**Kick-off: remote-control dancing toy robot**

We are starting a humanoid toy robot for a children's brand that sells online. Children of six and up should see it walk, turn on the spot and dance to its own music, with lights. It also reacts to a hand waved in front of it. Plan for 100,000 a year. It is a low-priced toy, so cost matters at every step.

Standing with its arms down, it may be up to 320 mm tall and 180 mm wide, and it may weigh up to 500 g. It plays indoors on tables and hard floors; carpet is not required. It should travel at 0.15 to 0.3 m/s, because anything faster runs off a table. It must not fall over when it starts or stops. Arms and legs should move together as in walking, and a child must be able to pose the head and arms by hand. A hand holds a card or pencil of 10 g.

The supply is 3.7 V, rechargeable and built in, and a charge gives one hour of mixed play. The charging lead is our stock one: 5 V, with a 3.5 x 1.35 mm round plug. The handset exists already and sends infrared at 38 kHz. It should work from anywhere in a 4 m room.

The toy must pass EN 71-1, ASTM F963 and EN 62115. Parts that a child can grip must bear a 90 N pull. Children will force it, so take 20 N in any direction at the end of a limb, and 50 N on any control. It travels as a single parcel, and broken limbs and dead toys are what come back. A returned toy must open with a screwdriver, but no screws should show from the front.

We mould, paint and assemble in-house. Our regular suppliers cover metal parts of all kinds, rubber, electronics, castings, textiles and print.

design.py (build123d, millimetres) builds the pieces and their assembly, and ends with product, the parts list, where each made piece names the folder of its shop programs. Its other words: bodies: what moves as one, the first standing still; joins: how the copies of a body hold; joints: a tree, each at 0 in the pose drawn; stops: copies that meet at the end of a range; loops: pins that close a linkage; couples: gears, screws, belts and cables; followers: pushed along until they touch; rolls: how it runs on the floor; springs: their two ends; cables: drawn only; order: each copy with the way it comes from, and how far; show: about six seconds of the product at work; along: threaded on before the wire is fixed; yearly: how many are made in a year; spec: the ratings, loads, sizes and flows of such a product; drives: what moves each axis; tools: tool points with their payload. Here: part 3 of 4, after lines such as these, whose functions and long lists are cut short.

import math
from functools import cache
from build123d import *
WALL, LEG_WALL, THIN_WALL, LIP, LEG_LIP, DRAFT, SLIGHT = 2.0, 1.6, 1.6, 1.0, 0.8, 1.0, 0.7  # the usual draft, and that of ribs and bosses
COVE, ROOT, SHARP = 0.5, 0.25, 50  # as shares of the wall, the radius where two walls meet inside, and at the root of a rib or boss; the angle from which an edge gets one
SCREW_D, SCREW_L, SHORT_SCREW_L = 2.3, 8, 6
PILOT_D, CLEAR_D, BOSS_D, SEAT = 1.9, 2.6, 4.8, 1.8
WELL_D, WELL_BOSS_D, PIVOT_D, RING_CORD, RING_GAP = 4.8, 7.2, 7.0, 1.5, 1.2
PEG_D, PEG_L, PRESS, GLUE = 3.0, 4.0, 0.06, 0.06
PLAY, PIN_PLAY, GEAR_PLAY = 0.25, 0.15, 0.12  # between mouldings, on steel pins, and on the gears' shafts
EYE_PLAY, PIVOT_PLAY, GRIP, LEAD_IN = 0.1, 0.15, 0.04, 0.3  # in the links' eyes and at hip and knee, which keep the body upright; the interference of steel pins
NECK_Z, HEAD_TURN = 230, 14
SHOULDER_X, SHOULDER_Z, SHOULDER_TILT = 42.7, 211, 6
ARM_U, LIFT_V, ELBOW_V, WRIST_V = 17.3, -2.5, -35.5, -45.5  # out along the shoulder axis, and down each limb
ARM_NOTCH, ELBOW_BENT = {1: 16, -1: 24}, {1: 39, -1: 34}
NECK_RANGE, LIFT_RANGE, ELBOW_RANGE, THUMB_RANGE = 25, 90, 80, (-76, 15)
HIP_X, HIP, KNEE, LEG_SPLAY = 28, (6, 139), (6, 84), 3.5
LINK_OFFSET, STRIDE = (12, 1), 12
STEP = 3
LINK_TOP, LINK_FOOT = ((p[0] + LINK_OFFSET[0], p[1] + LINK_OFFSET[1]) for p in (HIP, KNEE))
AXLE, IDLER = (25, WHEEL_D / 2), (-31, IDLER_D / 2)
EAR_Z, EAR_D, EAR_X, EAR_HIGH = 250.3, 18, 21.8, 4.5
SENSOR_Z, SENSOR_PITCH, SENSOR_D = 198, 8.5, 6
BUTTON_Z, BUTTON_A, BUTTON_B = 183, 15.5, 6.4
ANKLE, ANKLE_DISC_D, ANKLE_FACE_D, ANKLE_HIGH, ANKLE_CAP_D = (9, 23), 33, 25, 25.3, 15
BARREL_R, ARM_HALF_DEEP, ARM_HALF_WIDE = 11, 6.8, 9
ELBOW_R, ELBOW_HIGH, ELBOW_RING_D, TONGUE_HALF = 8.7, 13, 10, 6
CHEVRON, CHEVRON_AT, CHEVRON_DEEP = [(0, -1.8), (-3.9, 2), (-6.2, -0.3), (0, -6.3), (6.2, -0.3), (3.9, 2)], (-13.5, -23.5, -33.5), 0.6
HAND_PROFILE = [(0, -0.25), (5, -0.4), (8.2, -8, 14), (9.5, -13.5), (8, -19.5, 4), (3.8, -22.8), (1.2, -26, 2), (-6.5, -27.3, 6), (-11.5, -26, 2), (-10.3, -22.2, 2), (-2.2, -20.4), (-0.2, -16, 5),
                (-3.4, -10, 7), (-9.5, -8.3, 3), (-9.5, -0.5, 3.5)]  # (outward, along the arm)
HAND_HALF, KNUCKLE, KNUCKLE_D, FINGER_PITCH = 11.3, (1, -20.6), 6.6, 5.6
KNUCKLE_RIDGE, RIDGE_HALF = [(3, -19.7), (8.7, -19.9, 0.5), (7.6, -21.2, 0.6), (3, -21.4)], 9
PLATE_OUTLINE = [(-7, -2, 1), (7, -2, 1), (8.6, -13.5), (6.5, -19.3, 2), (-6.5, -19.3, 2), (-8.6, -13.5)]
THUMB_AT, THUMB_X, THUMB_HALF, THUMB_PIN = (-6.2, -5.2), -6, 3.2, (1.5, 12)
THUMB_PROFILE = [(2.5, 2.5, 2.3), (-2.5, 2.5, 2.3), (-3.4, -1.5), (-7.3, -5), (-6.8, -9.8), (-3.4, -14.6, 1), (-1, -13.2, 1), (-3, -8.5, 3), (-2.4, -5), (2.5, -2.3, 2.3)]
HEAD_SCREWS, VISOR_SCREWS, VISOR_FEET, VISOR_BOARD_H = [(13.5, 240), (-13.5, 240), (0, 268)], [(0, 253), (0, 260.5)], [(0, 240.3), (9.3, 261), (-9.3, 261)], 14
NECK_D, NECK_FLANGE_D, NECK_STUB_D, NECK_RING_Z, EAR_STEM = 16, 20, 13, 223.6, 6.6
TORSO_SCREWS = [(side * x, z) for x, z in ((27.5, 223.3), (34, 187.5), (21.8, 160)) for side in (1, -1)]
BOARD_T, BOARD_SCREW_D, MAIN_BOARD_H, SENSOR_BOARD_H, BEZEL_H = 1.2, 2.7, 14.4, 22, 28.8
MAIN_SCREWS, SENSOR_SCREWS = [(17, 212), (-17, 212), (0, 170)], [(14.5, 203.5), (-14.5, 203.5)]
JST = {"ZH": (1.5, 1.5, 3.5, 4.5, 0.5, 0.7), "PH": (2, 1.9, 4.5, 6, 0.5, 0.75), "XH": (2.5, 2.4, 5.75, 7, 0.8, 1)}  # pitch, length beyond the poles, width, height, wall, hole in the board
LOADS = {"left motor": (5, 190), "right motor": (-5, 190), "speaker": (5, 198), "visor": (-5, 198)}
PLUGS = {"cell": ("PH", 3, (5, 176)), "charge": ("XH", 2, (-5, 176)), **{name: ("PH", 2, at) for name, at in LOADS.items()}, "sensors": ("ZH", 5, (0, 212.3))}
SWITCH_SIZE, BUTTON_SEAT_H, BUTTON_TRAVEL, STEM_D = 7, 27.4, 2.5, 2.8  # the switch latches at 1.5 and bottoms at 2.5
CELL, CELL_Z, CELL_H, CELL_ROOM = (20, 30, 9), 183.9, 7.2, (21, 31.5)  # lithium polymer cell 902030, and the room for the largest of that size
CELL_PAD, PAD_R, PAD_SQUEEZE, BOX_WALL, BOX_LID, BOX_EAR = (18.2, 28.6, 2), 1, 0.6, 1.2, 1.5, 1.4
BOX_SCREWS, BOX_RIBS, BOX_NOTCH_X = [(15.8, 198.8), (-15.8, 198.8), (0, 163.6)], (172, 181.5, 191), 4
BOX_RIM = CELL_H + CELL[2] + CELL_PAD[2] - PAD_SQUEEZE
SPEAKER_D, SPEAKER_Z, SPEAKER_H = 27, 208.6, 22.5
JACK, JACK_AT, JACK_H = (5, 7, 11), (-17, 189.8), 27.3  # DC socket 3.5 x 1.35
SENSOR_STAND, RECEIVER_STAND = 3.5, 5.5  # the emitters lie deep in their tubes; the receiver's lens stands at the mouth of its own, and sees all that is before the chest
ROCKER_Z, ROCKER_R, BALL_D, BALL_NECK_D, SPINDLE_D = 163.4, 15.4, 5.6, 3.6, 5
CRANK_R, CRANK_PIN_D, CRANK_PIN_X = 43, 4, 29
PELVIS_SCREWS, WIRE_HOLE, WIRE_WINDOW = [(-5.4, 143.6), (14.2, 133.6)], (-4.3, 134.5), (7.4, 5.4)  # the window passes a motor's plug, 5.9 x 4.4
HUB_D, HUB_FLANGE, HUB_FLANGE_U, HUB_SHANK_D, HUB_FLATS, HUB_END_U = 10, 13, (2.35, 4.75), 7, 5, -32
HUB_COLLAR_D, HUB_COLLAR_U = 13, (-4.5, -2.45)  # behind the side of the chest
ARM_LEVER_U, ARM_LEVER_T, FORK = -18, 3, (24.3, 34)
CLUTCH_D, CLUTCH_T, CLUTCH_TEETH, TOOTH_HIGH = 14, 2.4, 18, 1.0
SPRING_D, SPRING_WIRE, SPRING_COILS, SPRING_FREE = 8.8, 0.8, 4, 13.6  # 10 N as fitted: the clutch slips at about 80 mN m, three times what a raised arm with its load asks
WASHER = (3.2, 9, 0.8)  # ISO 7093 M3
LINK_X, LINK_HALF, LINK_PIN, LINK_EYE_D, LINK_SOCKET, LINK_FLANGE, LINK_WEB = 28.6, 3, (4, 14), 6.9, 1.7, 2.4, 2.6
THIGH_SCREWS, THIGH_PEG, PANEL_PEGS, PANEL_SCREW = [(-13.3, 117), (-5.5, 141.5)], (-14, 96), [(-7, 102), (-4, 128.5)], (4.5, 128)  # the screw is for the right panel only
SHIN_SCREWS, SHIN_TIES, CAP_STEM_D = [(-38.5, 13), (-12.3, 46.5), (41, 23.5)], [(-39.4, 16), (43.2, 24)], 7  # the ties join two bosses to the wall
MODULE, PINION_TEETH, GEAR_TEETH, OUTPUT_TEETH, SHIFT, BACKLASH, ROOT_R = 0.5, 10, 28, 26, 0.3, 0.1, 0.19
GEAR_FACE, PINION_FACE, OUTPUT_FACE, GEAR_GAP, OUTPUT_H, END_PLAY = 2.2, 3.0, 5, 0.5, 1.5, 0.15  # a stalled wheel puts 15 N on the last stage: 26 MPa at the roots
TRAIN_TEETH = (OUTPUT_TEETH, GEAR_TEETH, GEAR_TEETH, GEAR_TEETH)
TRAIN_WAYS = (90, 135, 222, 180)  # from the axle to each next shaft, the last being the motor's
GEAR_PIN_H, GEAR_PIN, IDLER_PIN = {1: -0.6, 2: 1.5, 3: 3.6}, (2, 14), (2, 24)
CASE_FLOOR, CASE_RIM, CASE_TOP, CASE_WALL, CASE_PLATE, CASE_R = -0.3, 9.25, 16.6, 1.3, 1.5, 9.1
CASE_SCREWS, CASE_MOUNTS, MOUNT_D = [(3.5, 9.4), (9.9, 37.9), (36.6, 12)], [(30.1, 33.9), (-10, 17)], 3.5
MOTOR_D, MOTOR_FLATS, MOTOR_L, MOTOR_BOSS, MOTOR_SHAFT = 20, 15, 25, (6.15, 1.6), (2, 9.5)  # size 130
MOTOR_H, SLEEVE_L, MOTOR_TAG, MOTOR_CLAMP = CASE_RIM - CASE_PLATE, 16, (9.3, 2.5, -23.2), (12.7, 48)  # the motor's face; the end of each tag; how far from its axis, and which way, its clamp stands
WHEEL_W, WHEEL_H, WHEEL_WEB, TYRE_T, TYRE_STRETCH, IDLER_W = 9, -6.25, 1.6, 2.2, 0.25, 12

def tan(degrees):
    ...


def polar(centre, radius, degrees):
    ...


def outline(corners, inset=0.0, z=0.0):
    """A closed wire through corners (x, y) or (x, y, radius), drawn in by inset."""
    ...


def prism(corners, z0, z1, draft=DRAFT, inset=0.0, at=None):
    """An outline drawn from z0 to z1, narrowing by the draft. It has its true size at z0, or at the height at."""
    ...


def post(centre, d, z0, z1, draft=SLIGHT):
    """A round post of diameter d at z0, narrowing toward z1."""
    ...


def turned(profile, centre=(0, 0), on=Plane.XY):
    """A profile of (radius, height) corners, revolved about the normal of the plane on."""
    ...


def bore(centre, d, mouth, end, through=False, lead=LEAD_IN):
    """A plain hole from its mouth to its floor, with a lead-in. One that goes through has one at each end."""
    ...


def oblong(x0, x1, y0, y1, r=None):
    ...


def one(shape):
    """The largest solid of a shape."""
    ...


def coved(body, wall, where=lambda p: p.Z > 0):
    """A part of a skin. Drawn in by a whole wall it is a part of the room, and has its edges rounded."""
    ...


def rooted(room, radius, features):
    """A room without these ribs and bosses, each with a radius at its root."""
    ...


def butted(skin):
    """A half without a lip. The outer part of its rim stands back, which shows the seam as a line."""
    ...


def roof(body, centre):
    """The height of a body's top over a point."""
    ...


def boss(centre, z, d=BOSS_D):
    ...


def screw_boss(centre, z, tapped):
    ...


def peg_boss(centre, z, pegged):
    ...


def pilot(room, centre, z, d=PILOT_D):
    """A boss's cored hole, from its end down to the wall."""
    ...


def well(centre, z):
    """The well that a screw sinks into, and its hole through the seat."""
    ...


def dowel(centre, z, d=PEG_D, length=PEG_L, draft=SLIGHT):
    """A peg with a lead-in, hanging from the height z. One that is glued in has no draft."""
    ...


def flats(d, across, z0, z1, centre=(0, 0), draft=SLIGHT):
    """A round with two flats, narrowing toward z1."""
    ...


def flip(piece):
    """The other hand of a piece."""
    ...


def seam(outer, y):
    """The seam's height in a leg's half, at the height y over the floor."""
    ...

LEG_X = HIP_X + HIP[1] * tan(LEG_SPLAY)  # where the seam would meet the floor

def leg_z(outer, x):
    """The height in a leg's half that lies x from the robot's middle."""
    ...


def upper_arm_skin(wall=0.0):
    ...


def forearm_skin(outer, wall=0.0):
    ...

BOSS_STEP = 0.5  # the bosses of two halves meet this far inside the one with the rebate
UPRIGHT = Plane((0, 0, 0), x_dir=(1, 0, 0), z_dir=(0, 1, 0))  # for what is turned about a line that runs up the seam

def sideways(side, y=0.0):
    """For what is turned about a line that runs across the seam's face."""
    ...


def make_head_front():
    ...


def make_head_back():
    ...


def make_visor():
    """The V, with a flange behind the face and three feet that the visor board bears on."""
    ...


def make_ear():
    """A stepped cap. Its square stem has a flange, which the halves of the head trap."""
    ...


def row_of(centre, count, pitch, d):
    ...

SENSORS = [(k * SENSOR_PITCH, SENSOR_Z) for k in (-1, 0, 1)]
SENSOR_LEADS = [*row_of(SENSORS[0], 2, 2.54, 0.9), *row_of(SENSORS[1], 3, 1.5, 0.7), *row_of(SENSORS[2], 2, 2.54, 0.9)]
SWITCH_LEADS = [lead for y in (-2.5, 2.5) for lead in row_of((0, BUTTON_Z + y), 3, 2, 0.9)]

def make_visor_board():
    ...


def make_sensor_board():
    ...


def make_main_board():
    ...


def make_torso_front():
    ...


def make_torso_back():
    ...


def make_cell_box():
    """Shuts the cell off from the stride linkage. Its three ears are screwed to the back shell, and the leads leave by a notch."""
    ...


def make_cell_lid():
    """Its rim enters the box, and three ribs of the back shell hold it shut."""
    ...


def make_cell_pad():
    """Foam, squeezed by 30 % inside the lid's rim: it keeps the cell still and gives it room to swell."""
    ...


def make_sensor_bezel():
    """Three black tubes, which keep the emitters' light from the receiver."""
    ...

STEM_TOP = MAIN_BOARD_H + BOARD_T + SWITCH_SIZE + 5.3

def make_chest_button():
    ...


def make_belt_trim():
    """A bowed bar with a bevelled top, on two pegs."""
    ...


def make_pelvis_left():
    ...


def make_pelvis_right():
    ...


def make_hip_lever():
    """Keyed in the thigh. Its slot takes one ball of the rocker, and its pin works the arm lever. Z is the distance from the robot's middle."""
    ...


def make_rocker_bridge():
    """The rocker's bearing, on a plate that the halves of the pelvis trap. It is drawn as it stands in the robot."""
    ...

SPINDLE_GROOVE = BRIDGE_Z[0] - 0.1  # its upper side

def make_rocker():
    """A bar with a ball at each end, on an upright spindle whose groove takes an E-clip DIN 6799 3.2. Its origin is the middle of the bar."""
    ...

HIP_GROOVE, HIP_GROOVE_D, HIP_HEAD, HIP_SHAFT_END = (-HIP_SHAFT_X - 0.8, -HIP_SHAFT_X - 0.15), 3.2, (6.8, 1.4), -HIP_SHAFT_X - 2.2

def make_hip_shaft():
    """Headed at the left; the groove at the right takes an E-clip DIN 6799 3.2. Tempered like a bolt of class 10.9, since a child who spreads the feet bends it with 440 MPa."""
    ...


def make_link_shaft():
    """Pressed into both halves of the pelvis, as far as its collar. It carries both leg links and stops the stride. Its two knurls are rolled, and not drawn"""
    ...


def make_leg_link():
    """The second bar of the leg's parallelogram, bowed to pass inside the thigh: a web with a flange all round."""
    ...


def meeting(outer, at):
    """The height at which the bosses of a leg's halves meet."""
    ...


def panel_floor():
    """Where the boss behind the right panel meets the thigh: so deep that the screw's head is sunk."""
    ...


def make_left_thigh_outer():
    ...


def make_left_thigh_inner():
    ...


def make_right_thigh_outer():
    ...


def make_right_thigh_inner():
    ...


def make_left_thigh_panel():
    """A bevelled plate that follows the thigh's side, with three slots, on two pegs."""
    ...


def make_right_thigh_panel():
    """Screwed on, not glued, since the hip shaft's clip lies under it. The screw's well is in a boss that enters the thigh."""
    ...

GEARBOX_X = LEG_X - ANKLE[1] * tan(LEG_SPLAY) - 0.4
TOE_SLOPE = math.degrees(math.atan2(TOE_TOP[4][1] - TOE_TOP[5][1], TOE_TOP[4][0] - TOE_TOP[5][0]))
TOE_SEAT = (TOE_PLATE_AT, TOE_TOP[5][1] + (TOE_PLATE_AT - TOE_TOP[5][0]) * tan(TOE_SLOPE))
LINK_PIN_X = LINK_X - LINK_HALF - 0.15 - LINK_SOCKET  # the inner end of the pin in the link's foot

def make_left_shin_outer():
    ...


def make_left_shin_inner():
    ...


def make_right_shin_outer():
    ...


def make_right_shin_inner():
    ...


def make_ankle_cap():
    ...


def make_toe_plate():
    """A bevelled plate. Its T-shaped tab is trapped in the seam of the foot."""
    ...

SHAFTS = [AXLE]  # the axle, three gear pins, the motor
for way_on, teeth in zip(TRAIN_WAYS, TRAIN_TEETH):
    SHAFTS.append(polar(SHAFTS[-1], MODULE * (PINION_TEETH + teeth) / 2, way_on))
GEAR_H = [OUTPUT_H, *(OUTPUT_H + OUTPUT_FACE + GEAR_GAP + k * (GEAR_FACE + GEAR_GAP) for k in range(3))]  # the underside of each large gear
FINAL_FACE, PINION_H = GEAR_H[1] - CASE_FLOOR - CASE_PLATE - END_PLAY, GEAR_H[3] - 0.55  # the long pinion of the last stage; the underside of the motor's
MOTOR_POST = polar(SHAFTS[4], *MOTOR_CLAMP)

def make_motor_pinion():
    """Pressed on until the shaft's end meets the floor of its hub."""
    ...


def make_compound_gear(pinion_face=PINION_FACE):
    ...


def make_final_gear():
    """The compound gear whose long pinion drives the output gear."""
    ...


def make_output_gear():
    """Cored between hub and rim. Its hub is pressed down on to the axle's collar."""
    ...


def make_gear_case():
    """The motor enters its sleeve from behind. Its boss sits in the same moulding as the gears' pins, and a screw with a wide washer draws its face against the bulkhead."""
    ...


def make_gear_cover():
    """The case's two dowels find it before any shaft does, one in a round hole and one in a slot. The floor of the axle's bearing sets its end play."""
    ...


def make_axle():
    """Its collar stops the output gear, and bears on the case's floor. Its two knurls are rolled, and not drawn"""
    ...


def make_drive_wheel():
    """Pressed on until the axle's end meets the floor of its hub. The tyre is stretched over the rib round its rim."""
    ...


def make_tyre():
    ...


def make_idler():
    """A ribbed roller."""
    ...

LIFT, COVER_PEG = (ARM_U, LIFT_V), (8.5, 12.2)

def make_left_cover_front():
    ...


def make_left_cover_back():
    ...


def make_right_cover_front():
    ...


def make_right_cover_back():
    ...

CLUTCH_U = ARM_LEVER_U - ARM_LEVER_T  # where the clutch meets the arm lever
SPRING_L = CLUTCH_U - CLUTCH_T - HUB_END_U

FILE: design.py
def make_shoulder_hub():
    """Its square flange lies in the cover, its journal in the torso, and its flats drive the clutch. The collar takes a pull on the arm."""
    with BuildPart() as hub:
        add(prism(oblong(-HUB_FLANGE / 2, HUB_FLANGE / 2, -HUB_FLANGE / 2, HUB_FLANGE / 2, 1), *HUB_FLANGE_U))
        add([post((0, 0), HUB_D, HUB_FLANGE_U[0] + 0.5, ARM_LEVER_U, SLIGHT), post((0, 0), HUB_SHANK_D + 0.05, ARM_LEVER_U + 0.5, CLUTCH_U + 0.1), flats(HUB_SHANK_D - 0.1, HUB_FLATS, CLUTCH_U + 0.5, HUB_END_U)])
        add(turned([(0, HUB_COLLAR_U[0] - 0.1), (HUB_COLLAR_D / 2 - 0.3, HUB_COLLAR_U[0]), (HUB_COLLAR_D / 2, HUB_COLLAR_U[0] + 0.5), (HUB_COLLAR_D / 2, HUB_COLLAR_U[1] - 0.5), (HUB_COLLAR_D / 2 - 0.4, HUB_COLLAR_U[1]), (0, HUB_COLLAR_U[1] + 0.1)]))
        chamfer(hub.faces().sort_by(Axis.Z)[0].edges(), 0.3)
        add([post((0, 0), HUB_D - 3.6, 5, ARM_LEVER_U + 2, SLIGHT), post((0, 0), PILOT_D, HUB_END_U - 1, ARM_LEVER_U + 0.4, SLIGHT)], mode=Mode.SUBTRACT)
    return one(hub.part)


def ridge(length, high):
    """A V-shaped ridge of 90 degrees across the axis, standing on Z = 0."""
    return Solid.extrude(Face(Wire.make_polygon([(-length / 2, y, z) for y, z in ((-high - 0.2, -0.2), (high + 0.2, -0.2), (0.15, high - 0.15), (-0.15, high - 0.15))])), (length, 0, 0))


def make_arm_lever():
    """Free on the hub. Its fork takes the hip lever's pin, and its notched face the clutch."""
    r, (near, far), slot = CLUTCH_D / 2 + 0.5, FORK, CRANK_PIN_D / 2 + PLAY
    with BuildPart() as lever:
        add(prism([(-r, r, r - 0.1), (r, r, r - 0.1), (r, -4, 8), (slot + 2.2, -near + 3, 12), (slot + 2, -far, 0.8), (slot, -far, 0.8), (slot, -near, slot - 0.1),
                   (-slot, -near, slot - 0.1), (-slot, -far, 0.8), (-slot - 2, -far, 0.8), (-slot - 2.2, -near + 3, 12), (-r, -4, 8)], 0, ARM_LEVER_T, 0.5))
        add(post((0, 0), HUB_SHANK_D + PLAY, -1, 4, 0), mode=Mode.SUBTRACT)
        for k in range(CLUTCH_TEETH // 2):
            add(ridge(CLUTCH_D + 1.8, TOOTH_HIGH + 0.03).rotate(Axis.Z, k * 360 / CLUTCH_TEETH), mode=Mode.SUBTRACT)
    return one(lever.part)


def make_clutch():
    """Slides on the hub's flats. The spring holds its six teeth in the lever's notches, until a child forces the arm."""
    with BuildPart() as dog:
        add(post((0, 0), CLUTCH_D, 0, -CLUTCH_T, DRAFT))
        add([ridge(CLUTCH_D - 0.6, TOOTH_HIGH).rotate(Axis.Z, k * 60 - ARM_NOTCH[1]) for k in range(3)])
        add(flats(HUB_SHANK_D + 0.1, HUB_FLATS + 0.2, 1, -3, draft=0), mode=Mode.SUBTRACT)
        add(post((0, 0), HUB_SHANK_D + 0.8, 0, 2, 0), mode=Mode.SUBTRACT)
    return one(dog.part)


def make_clutch_spring():
    """Drawn as the sleeve that its coils fill when fitted"""
    with BuildPart() as spring:
        with BuildSketch():
            Circle(SPRING_D / 2)
            Circle(SPRING_D / 2 - SPRING_WIRE, mode=Mode.SUBTRACT)
        extrude(amount=SPRING_L)
    return spring.part


# ---------------------------------------------------------------- arms. Z points away from the body
ELBOW, ARM_SCREW = (0, ELBOW_V), (0, -18)
STOP_R, STOP_HALF = 6.9, 12  # a tooth of the upper arm, so many degrees each way, runs in a step of the forearm's tongue and stops the elbow


def fan(start, end, r, z0, z1, draft, at=None):
    """A sector about the origin, between two angles."""
    return prism([(0, 0), *(polar((0, 0), r, start + (end - start) * k / 4) for k in range(5))], z0, z1, draft, at=at)


def upper_arm_half(outer):
    room, shoulder = upper_arm_skin(THIN_WALL), TONGUE_HALF + (0.05 if outer else RING_GAP)
    inside = [boss(ELBOW, shoulder, PIVOT_D + (2 if outer else 3.6)), screw_boss(ARM_SCREW, 0, outer),
              prism(oblong(-8, 8, ELBOW_V + STOP_R + 0.4, ELBOW_V + ELBOW_R + 1.8), 0, 14, -SLIGHT), prism(oblong(-0.6, 0.6, ELBOW_V + ELBOW_R, ARM_SCREW[1]), 1.5, 14, -SLIGHT)]
    tooth = fan(90 - STOP_HALF, 90 + STOP_HALF, 12, -2, 8, -SLIGHT, at=TONGUE_HALF).moved(Pos(*ELBOW))
    with BuildPart() as shell:
        add(butted(upper_arm_skin))
        add(room.cut(*inside), mode=Mode.SUBTRACT)
        add(post(ELBOW, 2 * ELBOW_R + 0.7, -1, TONGUE_HALF + 0.25).cut(post(ELBOW, PIVOT_D + 2.5, shoulder, 9), tooth), mode=Mode.SUBTRACT)
        add(post(ELBOW, PIVOT_D, 0, shoulder + 0.5, -SLIGHT))
        add(turned([(0, -9), (PIVOT_D / 2 + 0.15, -9), (PIVOT_D / 2 + 0.15, 9), (0, 9)], on=sideways(1, LIFT_V)), mode=Mode.SUBTRACT)
        if outer:
            add(pilot(room, ARM_SCREW, 0), mode=Mode.SUBTRACT)
            add([post(ELBOW, PILOT_D, -1, ELBOW_HIGH - 2.4, SLIGHT), post(ELBOW, ELBOW_RING_D - 0.8, ELBOW_HIGH - 0.6, ELBOW_HIGH + 1, -30)], mode=Mode.SUBTRACT)
        else:
            add([well(ELBOW, 0), well(ARM_SCREW, 0)], mode=Mode.SUBTRACT)
    return one(shell.part)


def make_upper_arm_outer():
    return upper_arm_half(True)


def make_upper_arm_inner():
    return flip(upper_arm_half(False))


FOREARM_SCREW, FOREARM_PEG = (0, -32.5), (0, -15)
WRIST_D, WRIST_FLANGE_D, WRIST_RING_V = PIVOT_D, 10.6, 4.9


@cache
def forearm_half(outer):
    """Drawn for the left arm, with X to the back."""
    room, ring = coved(forearm_skin(outer, THIN_WALL), THIN_WALL), WRIST_V + WRIST_RING_V
    ribs = [screw_boss(FOREARM_SCREW, 0, outer), peg_boss(FOREARM_PEG, 0, outer), prism(oblong(-14, 14, ring - 0.7, ring + 0.7), 0, 16, -SLIGHT)]
    start, end = 90 - STOP_HALF, 90 + STOP_HALF + ELBOW_RANGE
    stop = fan(start - 14, end + 14, 9, 0, 7, -SLIGHT).cut(post((0, 0), 2 * (STOP_R - THIN_WALL), -1, 8))
    with BuildPart() as shell:
        add(butted(lambda wall: forearm_skin(outer, wall)))
        add(rooted(room, ROOT * THIN_WALL, ribs).cut(stop), mode=Mode.SUBTRACT)
        add([post((0, 0), PIVOT_D + PLAY, -1, 8, -SLIGHT), fan(start, end, 9.5, -1, TONGUE_HALF + 0.5, -SLIGHT, at=TONGUE_HALF).cut(post((0, 0), 2 * STOP_R, -2, 8))], mode=Mode.SUBTRACT)
        r, grip = WRIST_D / 2 + 0.12, WRIST_D / 2 + RING_GAP
        add(turned([(0, WRIST_V - 1), (r, WRIST_V - 1), (r, WRIST_V + 2.5), (grip, WRIST_V + 3), (grip, ring + 1.5), (0, ring + 1.5)], on=UPRIGHT), mode=Mode.SUBTRACT)
        if outer:
            add(pilot(room, FOREARM_SCREW, 0), mode=Mode.SUBTRACT)
            add(dowel(FOREARM_PEG, 0))
            sunk = forearm_skin(True).moved(Pos(0, 0, -CHEVRON_DEEP))
            add([prism(CHEVRON, 8, 16, -4, at=12.5).moved(Pos(0, y)).cut(sunk) for y in CHEVRON_AT], mode=Mode.SUBTRACT)
        else:
            add([well(FOREARM_SCREW, 0), post(FOREARM_PEG, PEG_D + 0.1, -1, roof(room, FOREARM_PEG) - 0.3, SLIGHT)], mode=Mode.SUBTRACT)
    return one(shell.part)


def other_arm(piece):
    return one(piece.mirror(Plane.YZ))


def make_left_forearm_outer():
    return forearm_half(True)


def make_left_forearm_inner():
    return flip(forearm_half(False))


def make_right_forearm_outer():
    return other_arm(forearm_half(True))


def make_right_forearm_inner():
    return other_arm(flip(forearm_half(False)))


ACROSS = Plane((0, 0, 0), x_dir=(0, 0, 1), z_dir=(-1, 0, 0))  # in a hand: for profiles of (outward, along the arm)
PALM_SCREW, PALM_FLOOR, THUMB_BORE_D, THUMB_RING_CORD, THUMB_RING_GAP, THUMB_SEAT = (0, -14.3), 2.6, 2.8, 1, 0.8, (3.7, 0.55)


def across(profile, x0, x1, inset=0.0):
    return prism(profile, -x1, -x0, 0, inset).moved(ACROSS.location)


def thumb_bore():
    """The stepped hole that the thumb's pin goes in by, from the back of the wrist."""
    end, r, wide = 1 - HAND_HALF, (THUMB_PIN[0] - GRIP) / 2, THUMB_BORE_D / 2
    step = end + THUMB_PIN[1]
    return turned([(0, end), (r, end), (r, step), (wide, step + 0.6), (wide + 0.5, 40), (0, 40)], on=Plane((0, THUMB_AT[1], THUMB_AT[0]), z_dir=(1, 0, 0)))


def wrist_core():
    """The hollow of the wrist's journal."""
    return turned([(0, -1), (WRIST_D / 2 - 1.8, -1), (WRIST_D / 2 - 1.4, 30), (0, 30)], on=UPRIGHT)


@cache
def make_left_hand():
    """Palm and curled fingers, with the wrist's journal, flange and seat for the friction ring."""
    r, ring, sides = WRIST_D / 2, WRIST_RING_V, oblong(-HAND_HALF, HAND_HALF, -35, 5)
    with BuildPart() as hand:
        add(across(HAND_PROFILE, -HAND_HALF - 1, HAND_HALF + 1))
        add(one(prism(sides, KNUCKLE[0], 14).fuse(prism(sides, KNUCKLE[0], -14))), mode=Mode.INTERSECT)
        add([Solid.extrude(Face(Wire.make_polygon([(side * x, y, z) for x, y, z in ((HAND_HALF + 1, 1, -1), (HAND_HALF + 1, 1, 12), (5, 1, 12))])), (side * 2.2, -23, 3.5)) for side in (1, -1)], mode=Mode.SUBTRACT)
        add(turned([(0, -1.5), (r, -1.5), (r, THIN_WALL + 0.3), (WRIST_FLANGE_D / 2, THIN_WALL + 0.42), (WRIST_FLANGE_D / 2, ring - 1.22), (r, ring - 1.1), (r, ring + 1), (r + 0.35, ring + 1.4), (r - 0.2, ring + 2.4), (0, ring + 2.4)], on=UPRIGHT))
        add([turned([(0, HAND_HALF - 1.5), (KNUCKLE_D / 2, HAND_HALF - 1.5), (KNUCKLE_D / 2 - 0.1, HAND_HALF + 0.6, 1), (1.4, HAND_HALF + 1.4, 2), (0, HAND_HALF + 1.5)], on=Plane((0, KNUCKLE[1], KNUCKLE[0]), z_dir=(side, 0, 0))) for side in (1, -1)])
        add(across(KNUCKLE_RIDGE, -RIDGE_HALF, RIDGE_HALF))
        add([prism(PLATE_OUTLINE, PALM_FLOOR, 14, -DRAFT, -0.1), prism(oblong(THUMB_X + THUMB_HALF + 2.4, 6.6, -7.2, -2.4, 1), -3.4, PALM_FLOOR + 1, -DRAFT, at=PALM_FLOOR)], mode=Mode.SUBTRACT)
        gaps = [(k - 1) * FINGER_PITCH for k in range(3)]
        waist = lambda x: Solid.make_loft([outline(HAND_PROFILE, inset, side - x) for side, inset in ((-0.9, -0.3), (0, 0.8), (0.9, -0.3))], ruled=True).moved(ACROSS.location)
        add([across([(8, -21.2), (0, -21.2), (-3, -19.8), (-14, -19.8), (-14, -30), (8, -30)], x - 0.8, x + 0.8).cut(waist(x)) for x in gaps], mode=Mode.SUBTRACT)
        add([prism(oblong(x - 1.5, x + 1.5, -23.1, -17.6, 0.8), 0.4, -13, -DRAFT) for x in ((k - 1.5) * FINGER_PITCH for k in range(4))], mode=Mode.SUBTRACT)  # the fingers are hollow
        slot = oblong(THUMB_X - THUMB_HALF + 0.01, THUMB_X + THUMB_HALF + THUMB_RING_GAP - THUMB_SEAT[1] - 0.04, -11.5, -1.9)
        add([prism(slot, THUMB_AT[0] + 3.4, -12, -SLIGHT), prism(slot, THUMB_AT[0] - 2.4, -10.5, -25)], mode=Mode.SUBTRACT)  # its flared mouth squeezes the ring as the thumb goes in
        add([thumb_bore(), wrist_core()], mode=Mode.SUBTRACT)
        add(turned([(0, 4), (CLEAR_D / 2, 4), (CLEAR_D / 2, PALM_FLOOR - 1.4), (WELL_D / 2, PALM_FLOOR - 1.4), (WELL_D / 2 + 0.1, -4.5), (0, -4.5)], PALM_SCREW), mode=Mode.SUBTRACT)
    return one(hand.part)


def make_right_hand():
    return other_arm(make_left_hand())


HAND_BACK = [(4.5, 2), (9, -8, 16), (10.3, -13.5), (8.3, -21), (-5, -21), (-5, 2)]  # the back plate's face


def make_hand_plate():
    with BuildPart() as plate:
        add(prism(PLATE_OUTLINE, 2, 12, DRAFT, at=5))
        add(across(HAND_BACK, -10, 10), mode=Mode.INTERSECT)
        add(across(HAND_BACK, -11, 11).moved(Pos(0, 0, -1.9)).cut(boss(PALM_SCREW, PALM_FLOOR)), mode=Mode.SUBTRACT)
        add(post(PALM_SCREW, PILOT_D, 1, 8.5, SLIGHT), mode=Mode.SUBTRACT)
        with Locations(*[(x, -10.8, 10.1) for x in (-2.8, 0, 2.8)]):
            Sphere(1, mode=Mode.SUBTRACT)
    return one(plate.part)


def make_thumb():
    """A channel on each side. Its origin is its pin; a rubber ring, in the seat on one side, keeps it where it is set."""
    hollow = [(-3.6, -3.4), (-6.2, -5.5), (-5.8, -9.4), (-3.2, -13.1), (-2.5, -12.7), (-4.1, -8.6), (-3.5, -4.8)]
    with BuildPart() as thumb:
        add(prism(THUMB_PROFILE, 0, THUMB_HALF))
        add([prism(hollow, THUMB_HALF - 1, THUMB_HALF + 1, -3), post((0, 0), THUMB_SEAT[0], THUMB_HALF - THUMB_SEAT[1], THUMB_HALF + 1, -DRAFT)], mode=Mode.SUBTRACT)
        mirror(about=Plane.XY)
        add(bore((0, 0), THUMB_PIN[0] + PIN_PLAY, THUMB_SEAT[1] - THUMB_HALF, THUMB_HALF - THUMB_SEAT[1], through=True, lead=0.15), mode=Mode.SUBTRACT)
    return one(thumb.part)


# ---------------------------------------------------------------- bought parts
def make_screw(length=SCREW_L):
    """Pan-head screw for plastics, cross recess."""
    r = SCREW_D / 2
    with BuildPart() as screw:
        add(turned([(0, -length), (0.25, -length), (r, 1.84 - length), (r, 0), (2.2, 0), (2.2, 1.1), (1.45, 1.91), (0, 1.91)]))
        with Locations((0, 0, 1.9)):
            Box(2.2, 0.5, 2, mode=Mode.SUBTRACT)
            Box(0.5, 2.2, 2, mode=Mode.SUBTRACT)
    return screw.part


def make_short_screw():
    return make_screw(SHORT_SCREW_L)


def make_washer():
    """The clutch spring's seat, and the motor's clamp."""
    with BuildPart() as washer:
        add(turned(oblong(WASHER[0] / 2, WASHER[1] / 2, 0, WASHER[2])))
    return washer.part


def make_pin(d, length):
    """ISO 2338, or a knurled pin, whose knurl is not drawn"""
    with BuildPart() as pin:
        Cylinder(d / 2, length, align=(Align.CENTER, Align.CENTER, Align.MIN))
        chamfer(pin.edges().filter_by(GeomType.CIRCLE), d / 10)
    return pin.part


def make_clip():
    """DIN 6799 3.2, open toward X."""
    with BuildPart() as clip:
        with BuildSketch():
            Circle(3.5)
            Circle(HIP_GROOVE_D / 2, mode=Mode.SUBTRACT)
            Rectangle(4, 2.7, align=(Align.MIN, Align.CENTER), mode=Mode.SUBTRACT)
        extrude(amount=0.6)
    return clip.part


def make_ring(bore, cord=RING_CORD):
    """An O-ring, squeezed by 17 to 20 %, as a friction brake."""
    with BuildPart() as ring:
        Torus((bore + cord) / 2, cord / 2)
    return ring.part


def make_motor():
    """Size 130, with its two tags in one flat near the back."""
    reach, apart, z = MOTOR_TAG
    with BuildPart() as motor:
        add(flats(MOTOR_D, MOTOR_FLATS, 0, -MOTOR_L, draft=0))
        add([post((0, 0), MOTOR_BOSS[0], 0, MOTOR_BOSS[1], 0), post((0, 0), 10, -MOTOR_L, -MOTOR_L - 2, 0)])
        add([prism(oblong(0, reach, y - 0.8, y + 0.8), z - 0.2, z + 0.2, 0) for y in (apart, -apart)])
        add(post((0, 0), MOTOR_SHAFT[0] + 0.04, 2, -MOTOR_L, 0), mode=Mode.SUBTRACT)
    return motor.part


def make_motor_shaft():
    """Knurled under the pinion, and drawn plain"""
    r, end = MOTOR_SHAFT[0] / 2, MOTOR_SHAFT[1]
    with BuildPart() as shaft:
        add(turned([(0, 0.1 - MOTOR_L), (r, 0.1 - MOTOR_L), (r, end - 0.2), (r - 0.2, end), (0, end)]))
    return shaft.part


def make_cell():
    with BuildPart() as cell:
        Box(*CELL, align=(Align.CENTER, Align.CENTER, Align.MIN))
        fillet(cell.edges().filter_by(Axis.Y), 1.2)
    return cell.part


def make_speaker():
    r = SPEAKER_D / 2
    with BuildPart() as speaker:
        add(turned([(0, -0.5), (3, -0.6), (4, -1.2), (r - 1.5, -0.4), (r - 1.5, 0), (r, 0), (r, -2), (r - 2, -2.6), (7.5, -3), (7.5, -5), (0, -5)]))
    return speaker.part


def make_jack():
    with BuildPart() as jack:
        Box(*JACK, align=(Align.CENTER, Align.CENTER, Align.MAX))
        add(turned(oblong(0.65, 1.9, -8, 1)), mode=Mode.SUBTRACT)
    return jack.part


def legs(leads, centre, z0, z1):
    return [post((x - centre[0], y - centre[1]), 0.5, z0, z1, 0) for x, y, _ in leads]


def make_switch():
    with BuildPart() as switch:
        Box(SWITCH_SIZE, SWITCH_SIZE, SWITCH_SIZE, align=(Align.CENTER, Align.CENTER, Align.MIN))
        add(legs(SWITCH_LEADS, (0, BUTTON_Z), 0.5, -BOARD_T - 1))
        add(post((0, 0), STEM_D + 0.1, 1.5, SWITCH_SIZE + 1, 0), mode=Mode.SUBTRACT)
    return switch.part


def make_switch_stem():
    with BuildPart() as stem:
        add(post((0, 0), STEM_D, 1.5 + BUTTON_TRAVEL, STEM_TOP - MAIN_BOARD_H - BOARD_T, 0))
    return stem.part


def make_optic(leads, stand):
    """A 3 mm infrared emitter or receiver, standing off its board."""
    with BuildPart() as optic:
        add(turned([(0, stand), (1.9, stand), (1.9, stand + 1), (1.5, stand + 1), (1.5, stand + 5.2, 1.4), (0, stand + 5.2)]))
        add(legs(leads, (sum(p[0] for p in leads) / len(leads), SENSOR_Z), stand + 0.5, -BOARD_T - 1))
    return optic.part


def make_socket(series, poles):
    """JST, top entry, with the slot that keys its plug."""
    pitch, more, wide, high, wall, _ = JST[series]
    x, y = (pitch * poles + more) / 2 - wall, wide / 2 - wall
    with BuildPart() as socket:
        Box(2 * (x + wall), wide, high, align=(Align.CENTER, Align.CENTER, Align.MIN))
        add([prism(oblong(-x, x, -y, y), 1.5, high + 1, 0), prism(oblong(-0.6, 0.6, 0, wide), 2, high + 1, 0)], mode=Mode.SUBTRACT)
        add(legs(row_of((0, 0), poles, pitch, 0), (0, 0), 0.5, -BOARD_T - 1))
    return socket.part

def make_plug(series, poles):
    pitch, more, wide, high, wall, _ = JST[series]
    x, y, head = (pitch * poles + more) / 2 - wall, wide / 2 - wall + 0.015, wide / 2 - 0.05
    with BuildPart() as plug:
        add([prism(oblong(-x, x, -y, y), 1.5, high + 1, 0), prism(oblong(-0.5, 0.5, 0, head), 2.5, high + 1, 0), prism(oblong(-x - wall, x + wall, -head, head), high + 0.8, high + 2, 0)])
    return plug.part


# ---------------------------------------------------------------- where everything stands
SIDES, NAME = (1, -1), {1: "left", -1: "right"}
OVER = Rot(180, 0, 0)
TORSO = Plane.XZ.location
BACK_HALF = Rot(0, 0, 180) * TORSO
HEAD = Rot(0, 0, HEAD_TURN) * TORSO
PELVIS_AT = Plane.YZ.location


def about(point, degrees):
    """A turn about a line across the robot, through (y, z)."""
    return Pos(0, *point) * Rot(degrees, 0, 0) * Pos(0, -point[0], -point[1])


def spot(place, *point):
    return [round(v, 3) for v in (place * Pos(*point)).position]


def way(place, *direction):
    return [round(v, 4) for v in (place * Pos(*direction)).position - place.position]


SWING = {s: about(HIP, -s * STEP) for s in SIDES}
SLIDE = {s: Pos(Vector(spot(SWING[s], 0, *KNEE)) - Vector(0, *KNEE)) for s in SIDES}
THIGH = {s: SWING[s] * Plane.YZ.offset(s * LEG_X).location for s in SIDES}
SHIN = {s: SLIDE[s] * Plane.YZ.offset(s * LEG_X).location for s in SIDES}
LINK = {s: about(LINK_TOP, -s * STEP) * Plane.YZ.offset(s * LINK_X).location for s in SIDES}
GEARBOX = {s: SLIDE[s] * Plane.YZ.offset(s * GEARBOX_X).location for s in SIDES}
HIP_LEVER = {s: SWING[s] * Pos(0, *HIP) * Rot(0, 0, 90 - s * 90) * PELVIS_AT for s in SIDES}
ROCKER_RATIO = round(math.degrees(math.asin((ROCKER_Z - HIP[1]) * tan(10) / ROCKER_R)) / 10, 2)
ROCKER = Pos(0, HIP[0], ROCKER_Z) * Rot(0, 0, ROCKER_RATIO * STEP) * TORSO
SOCKET = {s: Plane((s * SHOULDER_X, 0, SHOULDER_Z), x_dir=(s, 0, tan(SHOULDER_TILT)), z_dir=(0, -s, 0)).location for s in SIDES}
OUTWARD = Rot(0, 90, 0)
CRANK_X = SHOULDER_X + (CLUTCH_U + ARM_LEVER_T / 2) / math.cos(math.radians(SHOULDER_TILT)) + (SHOULDER_Z - HIP[1] - CRANK_R) * tan(SHOULDER_TILT)
CRANK = {s: spot(HIP_LEVER[s], 0, CRANK_R, CRANK_X) for s in SIDES}
LEVER_TURN = {s: math.degrees(math.atan2(CRANK[s][1], -spot(SOCKET[s].inverse(), *CRANK[s])[1])) for s in SIDES}
ARM_LEVER = {s: SOCKET[s] * Rot(s * LEVER_TURN[s], 0, 0) * OUTWARD for s in SIDES}
COVER = {s: SOCKET[s] * Rot(s * (LEVER_TURN[s] + ARM_NOTCH[s]), 0, 0) for s in SIDES}
HUB = {s: COVER[s] * OUTWARD for s in SIDES}
UPPER_ARM = {s: HUB[s] * Pos(0, 0, ARM_U) for s in SIDES}
FOREARM = {s: UPPER_ARM[s] * Pos(*ELBOW) * Rot(0, 0, -s * ELBOW_BENT[s]) for s in SIDES}
HAND = {s: FOREARM[s] * Pos(0, WRIST_V) for s in SIDES}
THUMB = {s: HAND[s] * Pos(s * THUMB_X, THUMB_AT[1], THUMB_AT[0]) * ACROSS.location for s in SIDES}
ON_MAIN, UNDER_MAIN = TORSO * Pos(0, 0, MAIN_BOARD_H + BOARD_T), lambda at: TORSO * Pos(*at, MAIN_BOARD_H) * Rot(0, 180, 0)

GEAR_TURN = [0]  # each shaft's angle, so that its pinion lies in the gaps of the gear before
for way_on, teeth in zip(TRAIN_WAYS, TRAIN_TEETH):
    GEAR_TURN.append(way_on + 180 - (180 - (way_on - GEAR_TURN[-1]) * teeth) / PINION_TEETH)


def on_shaft(s, k, z):
    return GEARBOX[s] * Pos(*SHAFTS[k], z) * Rot(0, 0, GEAR_TURN[k])


def facing(place, side, at, z):
    """A place at the height z in a half that lies toward side."""
    return place * Pos(*at, side * z) * Rot(90 - side * 90, 0, 0)


def leg_screw(place, s, at):
    return facing(place[s], -s, at, meeting(False, at) + SEAT)


if __name__ == "__main__":
    screw, short_screw, pivot_ring = make_screw(), make_short_screw(), make_ring(PIVOT_D)
    ear, link, hip_lever, ankle_cap, toe_plate, idler = make_ear(), make_leg_link(), make_hip_lever(), make_ankle_cap(), make_toe_plate(), make_idler()
    case, case_cover, motor, motor_shaft, pinion, gear = make_gear_case(), make_gear_cover(), make_motor(), make_motor_shaft(), make_motor_pinion(), make_compound_gear()
    output_gear, axle, wheel, tyre, gear_pin, idler_pin = make_output_gear(), make_axle(), make_drive_wheel(), make_tyre(), make_pin(*GEAR_PIN), make_pin(*IDLER_PIN)
    final_gear, link_pin, clip = make_final_gear(), make_pin(*LINK_PIN), make_clip()
    hub, arm_lever, clutch, spring, washer = make_shoulder_hub(), make_arm_lever(), make_clutch(), make_clutch_spring(), make_washer()
    arm_outer, arm_inner, hand_plate, thumb, thumb_pin = make_upper_arm_outer(), make_upper_arm_inner(), make_hand_plate(), make_thumb(), make_pin(*THUMB_PIN)
    emitter, socket, plug, thumb_ring = make_optic(SENSOR_LEADS[:2], SENSOR_STAND), make_socket("PH", 2), make_plug("PH", 2), make_ring(THUMB_PIN[0], THUMB_RING_CORD)
    assembly = Compound(children=[
        TORSO * make_torso_front(),  # Torso front-1
        TORSO * make_torso_back(),  # Torso back-1
        *[facing(TORSO, -1, at, BOSS_STEP + SEAT) * screw for at in TORSO_SCREWS],  # Torso screw
        TORSO * make_sensor_bezel(),  # Sensor bezel-1
        TORSO * make_chest_button(),  # Chest button-1
        TORSO * make_belt_trim(),  # Belt trim-1
        TORSO * Pos(0, 0, MAIN_BOARD_H) * make_main_board(),  # Main board-1
        TORSO * Pos(0, 0, SENSOR_BOARD_H) * make_sensor_board(),  # Sensor board-1
        *[TORSO * Pos(*at, h) * OVER * short_screw for h, screws in ((MAIN_BOARD_H, MAIN_SCREWS), (SENSOR_BOARD_H, SENSOR_SCREWS)) for at in screws],  # Board screw
        *[TORSO * Pos(*SENSORS[k], SENSOR_BOARD_H + BOARD_T) * emitter for k in (0, 2)],  # Infrared emitter
        TORSO * Pos(*SENSORS[1], SENSOR_BOARD_H + BOARD_T) * make_optic(SENSOR_LEADS[2:5], RECEIVER_STAND),  # Infrared receiver-1
        ON_MAIN * Pos(0, BUTTON_Z) * make_switch(),  # Power switch-1
        ON_MAIN * Pos(0, BUTTON_Z) * make_switch_stem(),  # Switch stem-1
        *[UNDER_MAIN(at) * socket for at in LOADS.values()],  # Socket
        *[UNDER_MAIN(at) * plug for at in LOADS.values()],  # Plug
        UNDER_MAIN(PLUGS["cell"][2]) * make_socket(*PLUGS["cell"][:2]),  # Cell socket-1
        UNDER_MAIN(PLUGS["cell"][2]) * make_plug(*PLUGS["cell"][:2]),  # Cell plug-1
        UNDER_MAIN(PLUGS["charge"][2]) * make_socket(*PLUGS["charge"][:2]),  # Inlet socket-1
        UNDER_MAIN(PLUGS["charge"][2]) * make_plug(*PLUGS["charge"][:2]),  # Inlet plug-1
        UNDER_MAIN(PLUGS["sensors"][2]) * make_socket(*PLUGS["sensors"][:2]),  # Sensor socket-1
        UNDER_MAIN(PLUGS["sensors"][2]) * make_plug(*PLUGS["sensors"][:2]),  # Sensor plug-1
        facing(TORSO, -1, (0, CELL_Z), CELL_H) * make_cell(),  # Cell-1
        facing(TORSO, -1, (0, CELL_Z), BOX_RIM - CELL_PAD[2] + PAD_SQUEEZE / 2) * make_cell_pad(),  # Cell pad-1
        BACK_HALF * make_cell_box(),  # Cell box-1
        BACK_HALF * make_cell_lid(),  # Cell lid-1
        *[BACK_HALF * Pos(*at, BOX_RIM - BOX_EAR) * OVER * short_screw for at in BOX_SCREWS],  # Cell screw
        facing(TORSO, -1, (0, SPEAKER_Z), SPEAKER_H) * make_speaker(),  # Speaker-1
        facing(TORSO, -1, JACK_AT, JACK_H) * make_jack(),  # Charge socket-1
        HEAD * make_head_front(),  # Head front-1
        HEAD * make_head_back(),  # Head back-1
        *[facing(HEAD, -1, at, BOSS_STEP + SEAT) * screw for at in HEAD_SCREWS],  # Head screw
        HEAD * make_visor(),  # Visor-1
        HEAD * Pos(0, 0, VISOR_BOARD_H) * make_visor_board(),  # Visor board-1
        *[HEAD * Pos(*at, VISOR_BOARD_H) * OVER * short_screw for at in VISOR_SCREWS],  # Visor screw
        *[HEAD * Pos(s * EAR_X, EAR_Z) * Rot(0, s * 90, 0) * ear for s in SIDES],  # Ear
        Pos(0, 0, NECK_RING_Z) * make_ring(NECK_STUB_D),  # Neck ring-1
        PELVIS_AT * make_pelvis_left(),  # Pelvis left-1
        PELVIS_AT * make_pelvis_right(),  # Pelvis right-1
        *[facing(PELVIS_AT, -1, at, SEAT) * screw for at in PELVIS_SCREWS],  # Pelvis screw
        PELVIS_AT * Pos(*HIP) * make_hip_shaft(),  # Hip shaft-1
        PELVIS_AT * Pos(*HIP, HIP_GROOVE[0] + 0.02) * clip,  # Hip clip-1
        PELVIS_AT * Pos(*LINK_TOP) * make_link_shaft(),  # Link shaft-1
        ROCKER * make_rocker(),  # Rocker-1
        Pos(0, HIP[0], SPINDLE_GROOVE - 0.62) * clip,  # Rocker clip-1
        Pos() * make_rocker_bridge(),  # Rocker bridge-1
        *[HIP_LEVER[s] * hip_lever for s in SIDES],  # Hip lever
        THIGH[1] * make_left_thigh_outer(),  # Left thigh outer-1
        THIGH[1] * make_left_thigh_inner(),  # Left thigh inner-1
        THIGH[1] * make_left_thigh_panel(),  # Left thigh panel-1
        THIGH[-1] * make_right_thigh_outer(),  # Right thigh outer-1
        THIGH[-1] * make_right_thigh_inner(),  # Right thigh inner-1
        THIGH[-1] * make_right_thigh_panel(),  # Right thigh panel-1
        facing(THIGH[-1], -1, PANEL_SCREW, panel_floor() + SEAT) * screw,  # Panel screw-1
        *[leg_screw(THIGH, s, at) * screw for s in SIDES for at in THIGH_SCREWS],  # Thigh screw
        *[LINK[s] * link for s in SIDES],  # Leg link
        *[facing(SHIN[s], s, LINK_FOOT, leg_z(True, LINK_PIN_X)) * link_pin for s in SIDES],  # Link pin
        SHIN[1] * make_left_shin_outer(),  # Left shin outer-1
        SHIN[1] * make_left_shin_inner(),  # Left shin inner-1
        SHIN[-1] * make_right_shin_outer(),  # Right shin outer-1
        SHIN[-1] * make_right_shin_inner(),  # Right shin inner-1
        *[leg_screw(SHIN, s, at) * screw for s in SIDES for at in (*SHIN_SCREWS, KNEE)],  # Shin screw
        *[facing(SHIN[s], s, ANKLE, seam(True, ANKLE[1]) + ANKLE_HIGH - 0.6) * ankle_cap for s in SIDES],  # Ankle cap
        *[SHIN[s] * Pos(*TOE_SEAT, s * seam(True, TOE_SEAT[1])) * Rot(0, 0, TOE_SLOPE) * Plane((0, 0.02, 0), x_dir=(0, 0, 1), z_dir=(0, 1, 0)).location * toe_plate for s in SIDES],  # Toe plate
        *[SHIN[s] * Pos(*IDLER, s * seam(True, IDLER[1])) * idler for s in SIDES],  # Idler
        *[SHIN[s] * Pos(*IDLER, s * seam(True, IDLER[1]) - IDLER_PIN[1] / 2) * idler_pin for s in SIDES],  # Idler pin
        *[GEARBOX[s] * case for s in SIDES],  # Gear case
        *[GEARBOX[s] * case_cover for s in SIDES],  # Gear cover
        *[GEARBOX[s] * Pos(*at, CASE_RIM + CASE_PLATE) * screw for s in SIDES for at in CASE_SCREWS],  # Gearbox screw
        *[GEARBOX[s] * Pos(*SHAFTS[4], MOTOR_H) * motor for s in SIDES],  # Motor
        *[GEARBOX[s] * Pos(*MOTOR_POST, MOTOR_H - MOTOR_L) * OVER * washer for s in SIDES],  # Motor washer
        *[GEARBOX[s] * Pos(*MOTOR_POST, MOTOR_H - MOTOR_L - WASHER[2]) * OVER * screw for s in SIDES],  # Motor screw
        *[on_shaft(s, 4, MOTOR_H) * motor_shaft for s in SIDES],  # Motor shaft
        *[on_shaft(s, 4, PINION_H) * pinion for s in SIDES],  # Motor pinion
        *[on_shaft(s, k, GEAR_H[k]) * gear for s in SIDES for k in (2, 3)],  # Compound gear
        *[on_shaft(s, 1, GEAR_H[1]) * final_gear for s in SIDES],  # Final gear
        *[on_shaft(s, k, GEAR_PIN_H[k]) * gear_pin for s in SIDES for k in (1, 2, 3)],  # Gear pin
        *[on_shaft(s, 0, OUTPUT_H) * output_gear for s in SIDES],  # Output gear
        *[on_shaft(s, 0, 0) * axle for s in SIDES],  # Axle
        *[on_shaft(s, 0, WHEEL_H) * wheel for s in SIDES],  # Drive wheel
        *[on_shaft(s, 0, WHEEL_H) * tyre for s in SIDES],  # Tyre
        COVER[1] * make_left_cover_front(),  # Left cover front-1
        COVER[1] * make_left_cover_back(),  # Left cover back-1
        COVER[-1] * make_right_cover_front(),  # Right cover front-1
        COVER[-1] * make_right_cover_back(),  # Right cover back-1
        *[facing(COVER[s], -s, LIFT, SEAT) * screw for s in SIDES],  # Cover screw
        *[facing(COVER[s], -s, LIFT, ARM_HALF_DEEP + RING_GAP / 2) * pivot_ring for s in SIDES],  # Lift ring
        *[HUB[s] * hub for s in SIDES],  # Shoulder hub
        *[ARM_LEVER[s] * Pos(0, 0, CLUTCH_U) * arm_lever for s in SIDES],  # Arm lever
        *[HUB[s] * Pos(0, 0, CLUTCH_U) * clutch for s in SIDES],  # Clutch
        *[HUB[s] * Pos(0, 0, HUB_END_U) * spring for s in SIDES],  # Clutch spring
        *[HUB[s] * Pos(0, 0, HUB_END_U) * OVER * washer for s in SIDES],  # Clutch washer
        *[HUB[s] * Pos(0, 0, HUB_END_U - WASHER[2]) * OVER * screw for s in SIDES],  # Clutch screw
        *[UPPER_ARM[s] * arm_outer for s in SIDES],  # Upper arm outer
        *[UPPER_ARM[s] * arm_inner for s in SIDES],  # Upper arm inner
        *[facing(UPPER_ARM[s], -1, ELBOW, SEAT) * screw for s in SIDES],  # Elbow screw
        *[facing(UPPER_ARM[s], -1, ARM_SCREW, SEAT) * screw for s in SIDES],  # Upper arm screw
        *[facing(UPPER_ARM[s], -1, ELBOW, TONGUE_HALF + RING_GAP / 2) * pivot_ring for s in SIDES],  # Elbow ring
        FOREARM[1] * make_left_forearm_outer(),  # Left forearm outer-1
        FOREARM[1] * make_left_forearm_inner(),  # Left forearm inner-1
        FOREARM[-1] * make_right_forearm_outer(),  # Right forearm outer-1
        FOREARM[-1] * make_right_forearm_inner(),  # Right forearm inner-1
        *[facing(FOREARM[s], -1, FOREARM_SCREW, SEAT) * screw for s in SIDES],  # Forearm screw
        HAND[1] * make_left_hand(),  # Left hand-1
        HAND[-1] * make_right_hand(),  # Right hand-1
        *[HAND[s] * Pos(0, WRIST_RING_V) * Rot(90, 0, 0) * pivot_ring for s in SIDES],  # Wrist ring
        *[HAND[s] * hand_plate for s in SIDES],  # Hand plate
        *[HAND[s] * Pos(*PALM_SCREW, PALM_FLOOR - 1.4) * OVER * short_screw for s in SIDES],  # Palm screw
        *[THUMB[s] * thumb for s in SIDES],  # Thumb
        *[HAND[s] * Pos(s * (1 - HAND_HALF), THUMB_AT[1], THUMB_AT[0]) * Rot(0, s * 90, 0) * thumb_pin for s in SIDES],  # Thumb pin
        *[THUMB[s] * Pos(0, 0, -s * (THUMB_HALF - THUMB_SEAT[1] + THUMB_RING_GAP / 2)) * thumb_ring for s in SIDES],  # Thumb ring
    ])


# ---------------------------------------------------------------- the product
WHITE, BLACK, NATURAL = "#f4f5f8 plastic", "black plastic", "#efece0 plastic"
BLUE = "#1230c8 metallic paint"
MADE = {("ABS", WHITE): ["Torso front", "Torso back", "Head front", "Head back", "Pelvis left", "Pelvis right", "Upper arm outer", "Upper arm inner",
                         *(f"{side} {limb} {face}" for side in ("Left", "Right") for limb in ("thigh", "shin", "forearm") for face in ("outer", "inner"))],
        ("ABS", BLUE): ["Chest button", "Belt trim", "Ear", "Ankle cap", "Toe plate", "Hand plate", "Thumb", *(f"{side} {what}" for side in ("Left", "Right") for what in ("thigh panel", "cover front", "cover back", "hand"))],
        ("ABS", BLACK): ["Sensor bezel", "Cell box", "Cell lid", "Rocker bridge"], ("foam", "dark grey foam"): ["Cell pad"], ("acetal (POM)", BLACK): ["Leg link"], ("PA6", BLACK): ["Gear case", "Gear cover"], ("TPE", "dark grey rubber"): ["Tyre"],
        ("PC", "#0a0d1c plastic"): ["Visor"],  # smoked, so that the lamps shine through
        ("acetal (POM)", NATURAL): ["Rocker", "Hip lever", "Arm lever", "Shoulder hub", "Drive wheel", "Idler", "Compound gear", "Output gear"], ("PA6", NATURAL): ["Clutch", "Motor pinion", "Final gear"],
        ("cold-heading steel C10C", "nickel steel"): ["Link shaft", "Axle"], ("bolt steel 23MnB4", "nickel steel"): ["Hip shaft"],
        ("spring steel", "steel"): ["Clutch spring"], ("FR4", "green"): ["Main board", "Visor board"], ("FR4", "black"): ["Sensor board"]}
MOTOR_NAME, SWITCH_NAME = "brushed DC motor size 130, 3.7 V, 9000 rpm, 0.9 A stalled, with knurled shaft and 100 nF capacitor", "latching push switch 7 x 7, two poles, 30 V 0.1 A"
BOUGHT = {**{f"{where} screw": {"bought": f"TAPPING {SCREW_D}x{SCREW_L}"} for where in ("Torso", "Head", "Pelvis", "Thigh", "Panel", "Shin", "Gearbox", "Motor", "Cover", "Clutch", "Upper arm", "Elbow", "Forearm")},
          **{f"{where} screw": {"bought": f"TAPPING {SCREW_D}x{SHORT_SCREW_L}"} for where in ("Board", "Cell", "Visor", "Palm")},
          **{f"{where} pin": {"bought": f"ISO2338 {d}x{length}"} for where, (d, length) in (("Gear", GEAR_PIN), ("Idler", IDLER_PIN), ("Link", LINK_PIN))},
          "Thumb pin": {"bought": f"knurled pin {THUMB_PIN[0]} x {THUMB_PIN[1]}, knurled over its last 4 mm", "material": "steel", "finish": "nickel steel"},
          **{f"{where} ring": {"bought": f"ORING {bore:g}x{RING_CORD}"} for where, bore in (("Neck", NECK_STUB_D), ("Lift", PIVOT_D), ("Elbow", PIVOT_D), ("Wrist", WRIST_D))},
          "Thumb ring": {"bought": f"ORING {THUMB_PIN[0]}x{THUMB_RING_CORD}"}, **{f"{where} clip": {"bought": f"DIN6799 {HIP_GROOVE_D}"} for where in ("Hip", "Rocker")},
          **{f"{where} washer": {"bought": "wide washer 3.2 x 9 x 0.8", "material": "steel", "finish": "zinc steel"} for where in ("Clutch", "Motor")},
          "Motor": {"bought": MOTOR_NAME, "finish": "zinc steel", "grams": 16}, "Motor shaft": {"bought": MOTOR_NAME, "finish": "steel", "grams": 0.9},
          "Power switch": {"bought": SWITCH_NAME, "finish": BLACK, "grams": 0.6}, "Switch stem": {"bought": SWITCH_NAME, "finish": WHITE, "grams": 0.1},
          "Cell": {"bought": "lithium polymer cell 902030, 3.7 V 500 mAh, 10 C, with protection circuit and 10k thermistor, three leads", "finish": "#2060c0 plastic", "grams": 11},
          "Speaker": {"bought": "speaker 27 mm, 16 ohm 0.5 W", "finish": "zinc steel", "grams": 6}, "Charge socket": {"bought": "DC socket 3.5 x 1.35, 5 V 1 A", "finish": BLACK, "grams": 0.8},
          "Infrared emitter": {"bought": "infrared LED 3 mm, 940 nm 50 mA", "finish": "#101018 plastic", "grams": 0.15},
          "Infrared receiver": {"bought": "infrared receiver 3 mm, 38 kHz, 2.7 to 5.5 V", "finish": "#101018 plastic", "grams": 0.2},
          **{name: {"bought": what, "finish": NATURAL, "grams": grams} for name, what, grams in (("Socket", "JST B2B-PH-K socket, 2 A", 0.15), ("Plug", "JST PHR-2 plug, 2 A", 0.1),
                                                                                                 ("Cell socket", "JST B3B-PH-K socket, 2 A", 0.2), ("Cell plug", "JST PHR-3 plug, 2 A", 0.15),
                                                                                                 ("Inlet socket", "JST B2B-XH-A socket, 3 A", 0.25), ("Inlet plug", "JST XHP-2 plug, 3 A", 0.15),
                                                                                                 ("Sensor socket", "JST B5B-ZR socket, 1 A", 0.15), ("Sensor plug", "JST ZHR-5 plug, 1 A", 0.1))}}


def copies(name, count, first=1):
    return [f"{name}-{first + k}" for k in range(count)]


def hinge(name, on, moves, place, point, axis=(0, 0, 1), **more):
    return {"name": name, "type": "hinge", "on": on, "moves": moves, "at": spot(place, *point), "axis": way(place, *axis), **more}


def put(names, source=None, travel=40, **more):
    return {"put": [names] if isinstance(names, str) else names, **({"from": source, "travel": travel} if source else {}), **more}


def group(name, *steps):
    return {"group": name, "steps": list(steps)}


LEFTWARD, RIGHTWARD, BACKWARD, FORWARD, UP = [1, 0, 0], [-1, 0, 0], [0, 1, 0], [0, -1, 0], [0, 0, 1]
bodies = {"torso": [], "head": ["Head front-1", "Head back-1", "Visor-1", "Visor board-1", *copies("Head screw", 3), *copies("Visor screw", 2), *copies("Ear", 2), "Neck ring-1"],
          "button": ["Chest button-1", "Switch stem-1"], "rocker": ["Rocker-1", "Rocker clip-1"]}
joints = [hinge("neck", "torso", "head", Pos(), (0, 0, NECK_Z - 1), range=[-NECK_RANGE - HEAD_TURN, NECK_RANGE - HEAD_TURN], holds_by=["Neck ring-1", "Torso front-1"]),
          {"name": "power button", "type": "slide", "on": "torso", "moves": "button", "at": [0, -BUTTON_SEAT_H, BUTTON_Z], "axis": BACKWARD, "range": [0, BUTTON_TRAVEL], "holds_by": ["Switch stem-1", "Power switch-1"]}]
all_sockets, all_plugs = ([*(f"{name} {kind.lower()}-1" for name in ("Cell", "Inlet", "Sensor")), *copies(kind, len(LOADS))] for kind in ("Socket", "Plug"))
joins = [["Belt trim-1", "Torso front-1", "glue"], ["Speaker-1", "Torso back-1", "glue"], ["Charge socket-1", "Torso back-1", "glue"],
         ["Chest button-1", "Switch stem-1", "press"],  # only pushed on, and may be slack: the switch's spring holds the button's flange against the chest
         ["Link shaft-1", "Pelvis left-1", "press"], ["Link shaft-1", "Pelvis right-1", "press"],
         *([part, "Main board-1", "solder"] for part in ("Power switch-1", *all_sockets)),
         *([part, "Sensor board-1", "solder"] for part in ("Infrared receiver-1", *copies("Infrared emitter", 2))),
         *([a, b, "press"] for a, b in zip(all_plugs, all_sockets))]  # held by their contacts and friction locks
stops = [{"joint": "power button", "at": 0, "between": ["Chest button-1", "Torso front-1"]}, {"joint": "power button", "at": BUTTON_TRAVEL, "between": ["Chest button-1", "Power switch-1"]},
         *({"joint": "left hip", "at": end + STEP, "between": ["Left thigh inner-1", "Link shaft-1"]} for end in (-STRIDE, STRIDE))]
couples = [{"follows": "rocker", "drive": "left hip", "ratio": -ROCKER_RATIO, "between": ["Rocker-1", "Hip lever-1"]},  # not gears, but balls in slots, whose ratio keeps within 2 %
           {"follows": "right hip", "drive": "rocker", "ratio": 1 / ROCKER_RATIO, "between": ["Hip lever-2", "Rocker-1"]}]
loops, followers, springs, drives, tools, leg_steps, arm_steps, arm_fits = [], [], [], [], [], [], [], []
ARM_TIP = 30  # each arm's fork is set on its pin so many degrees back, and the hub is then swung into the chest
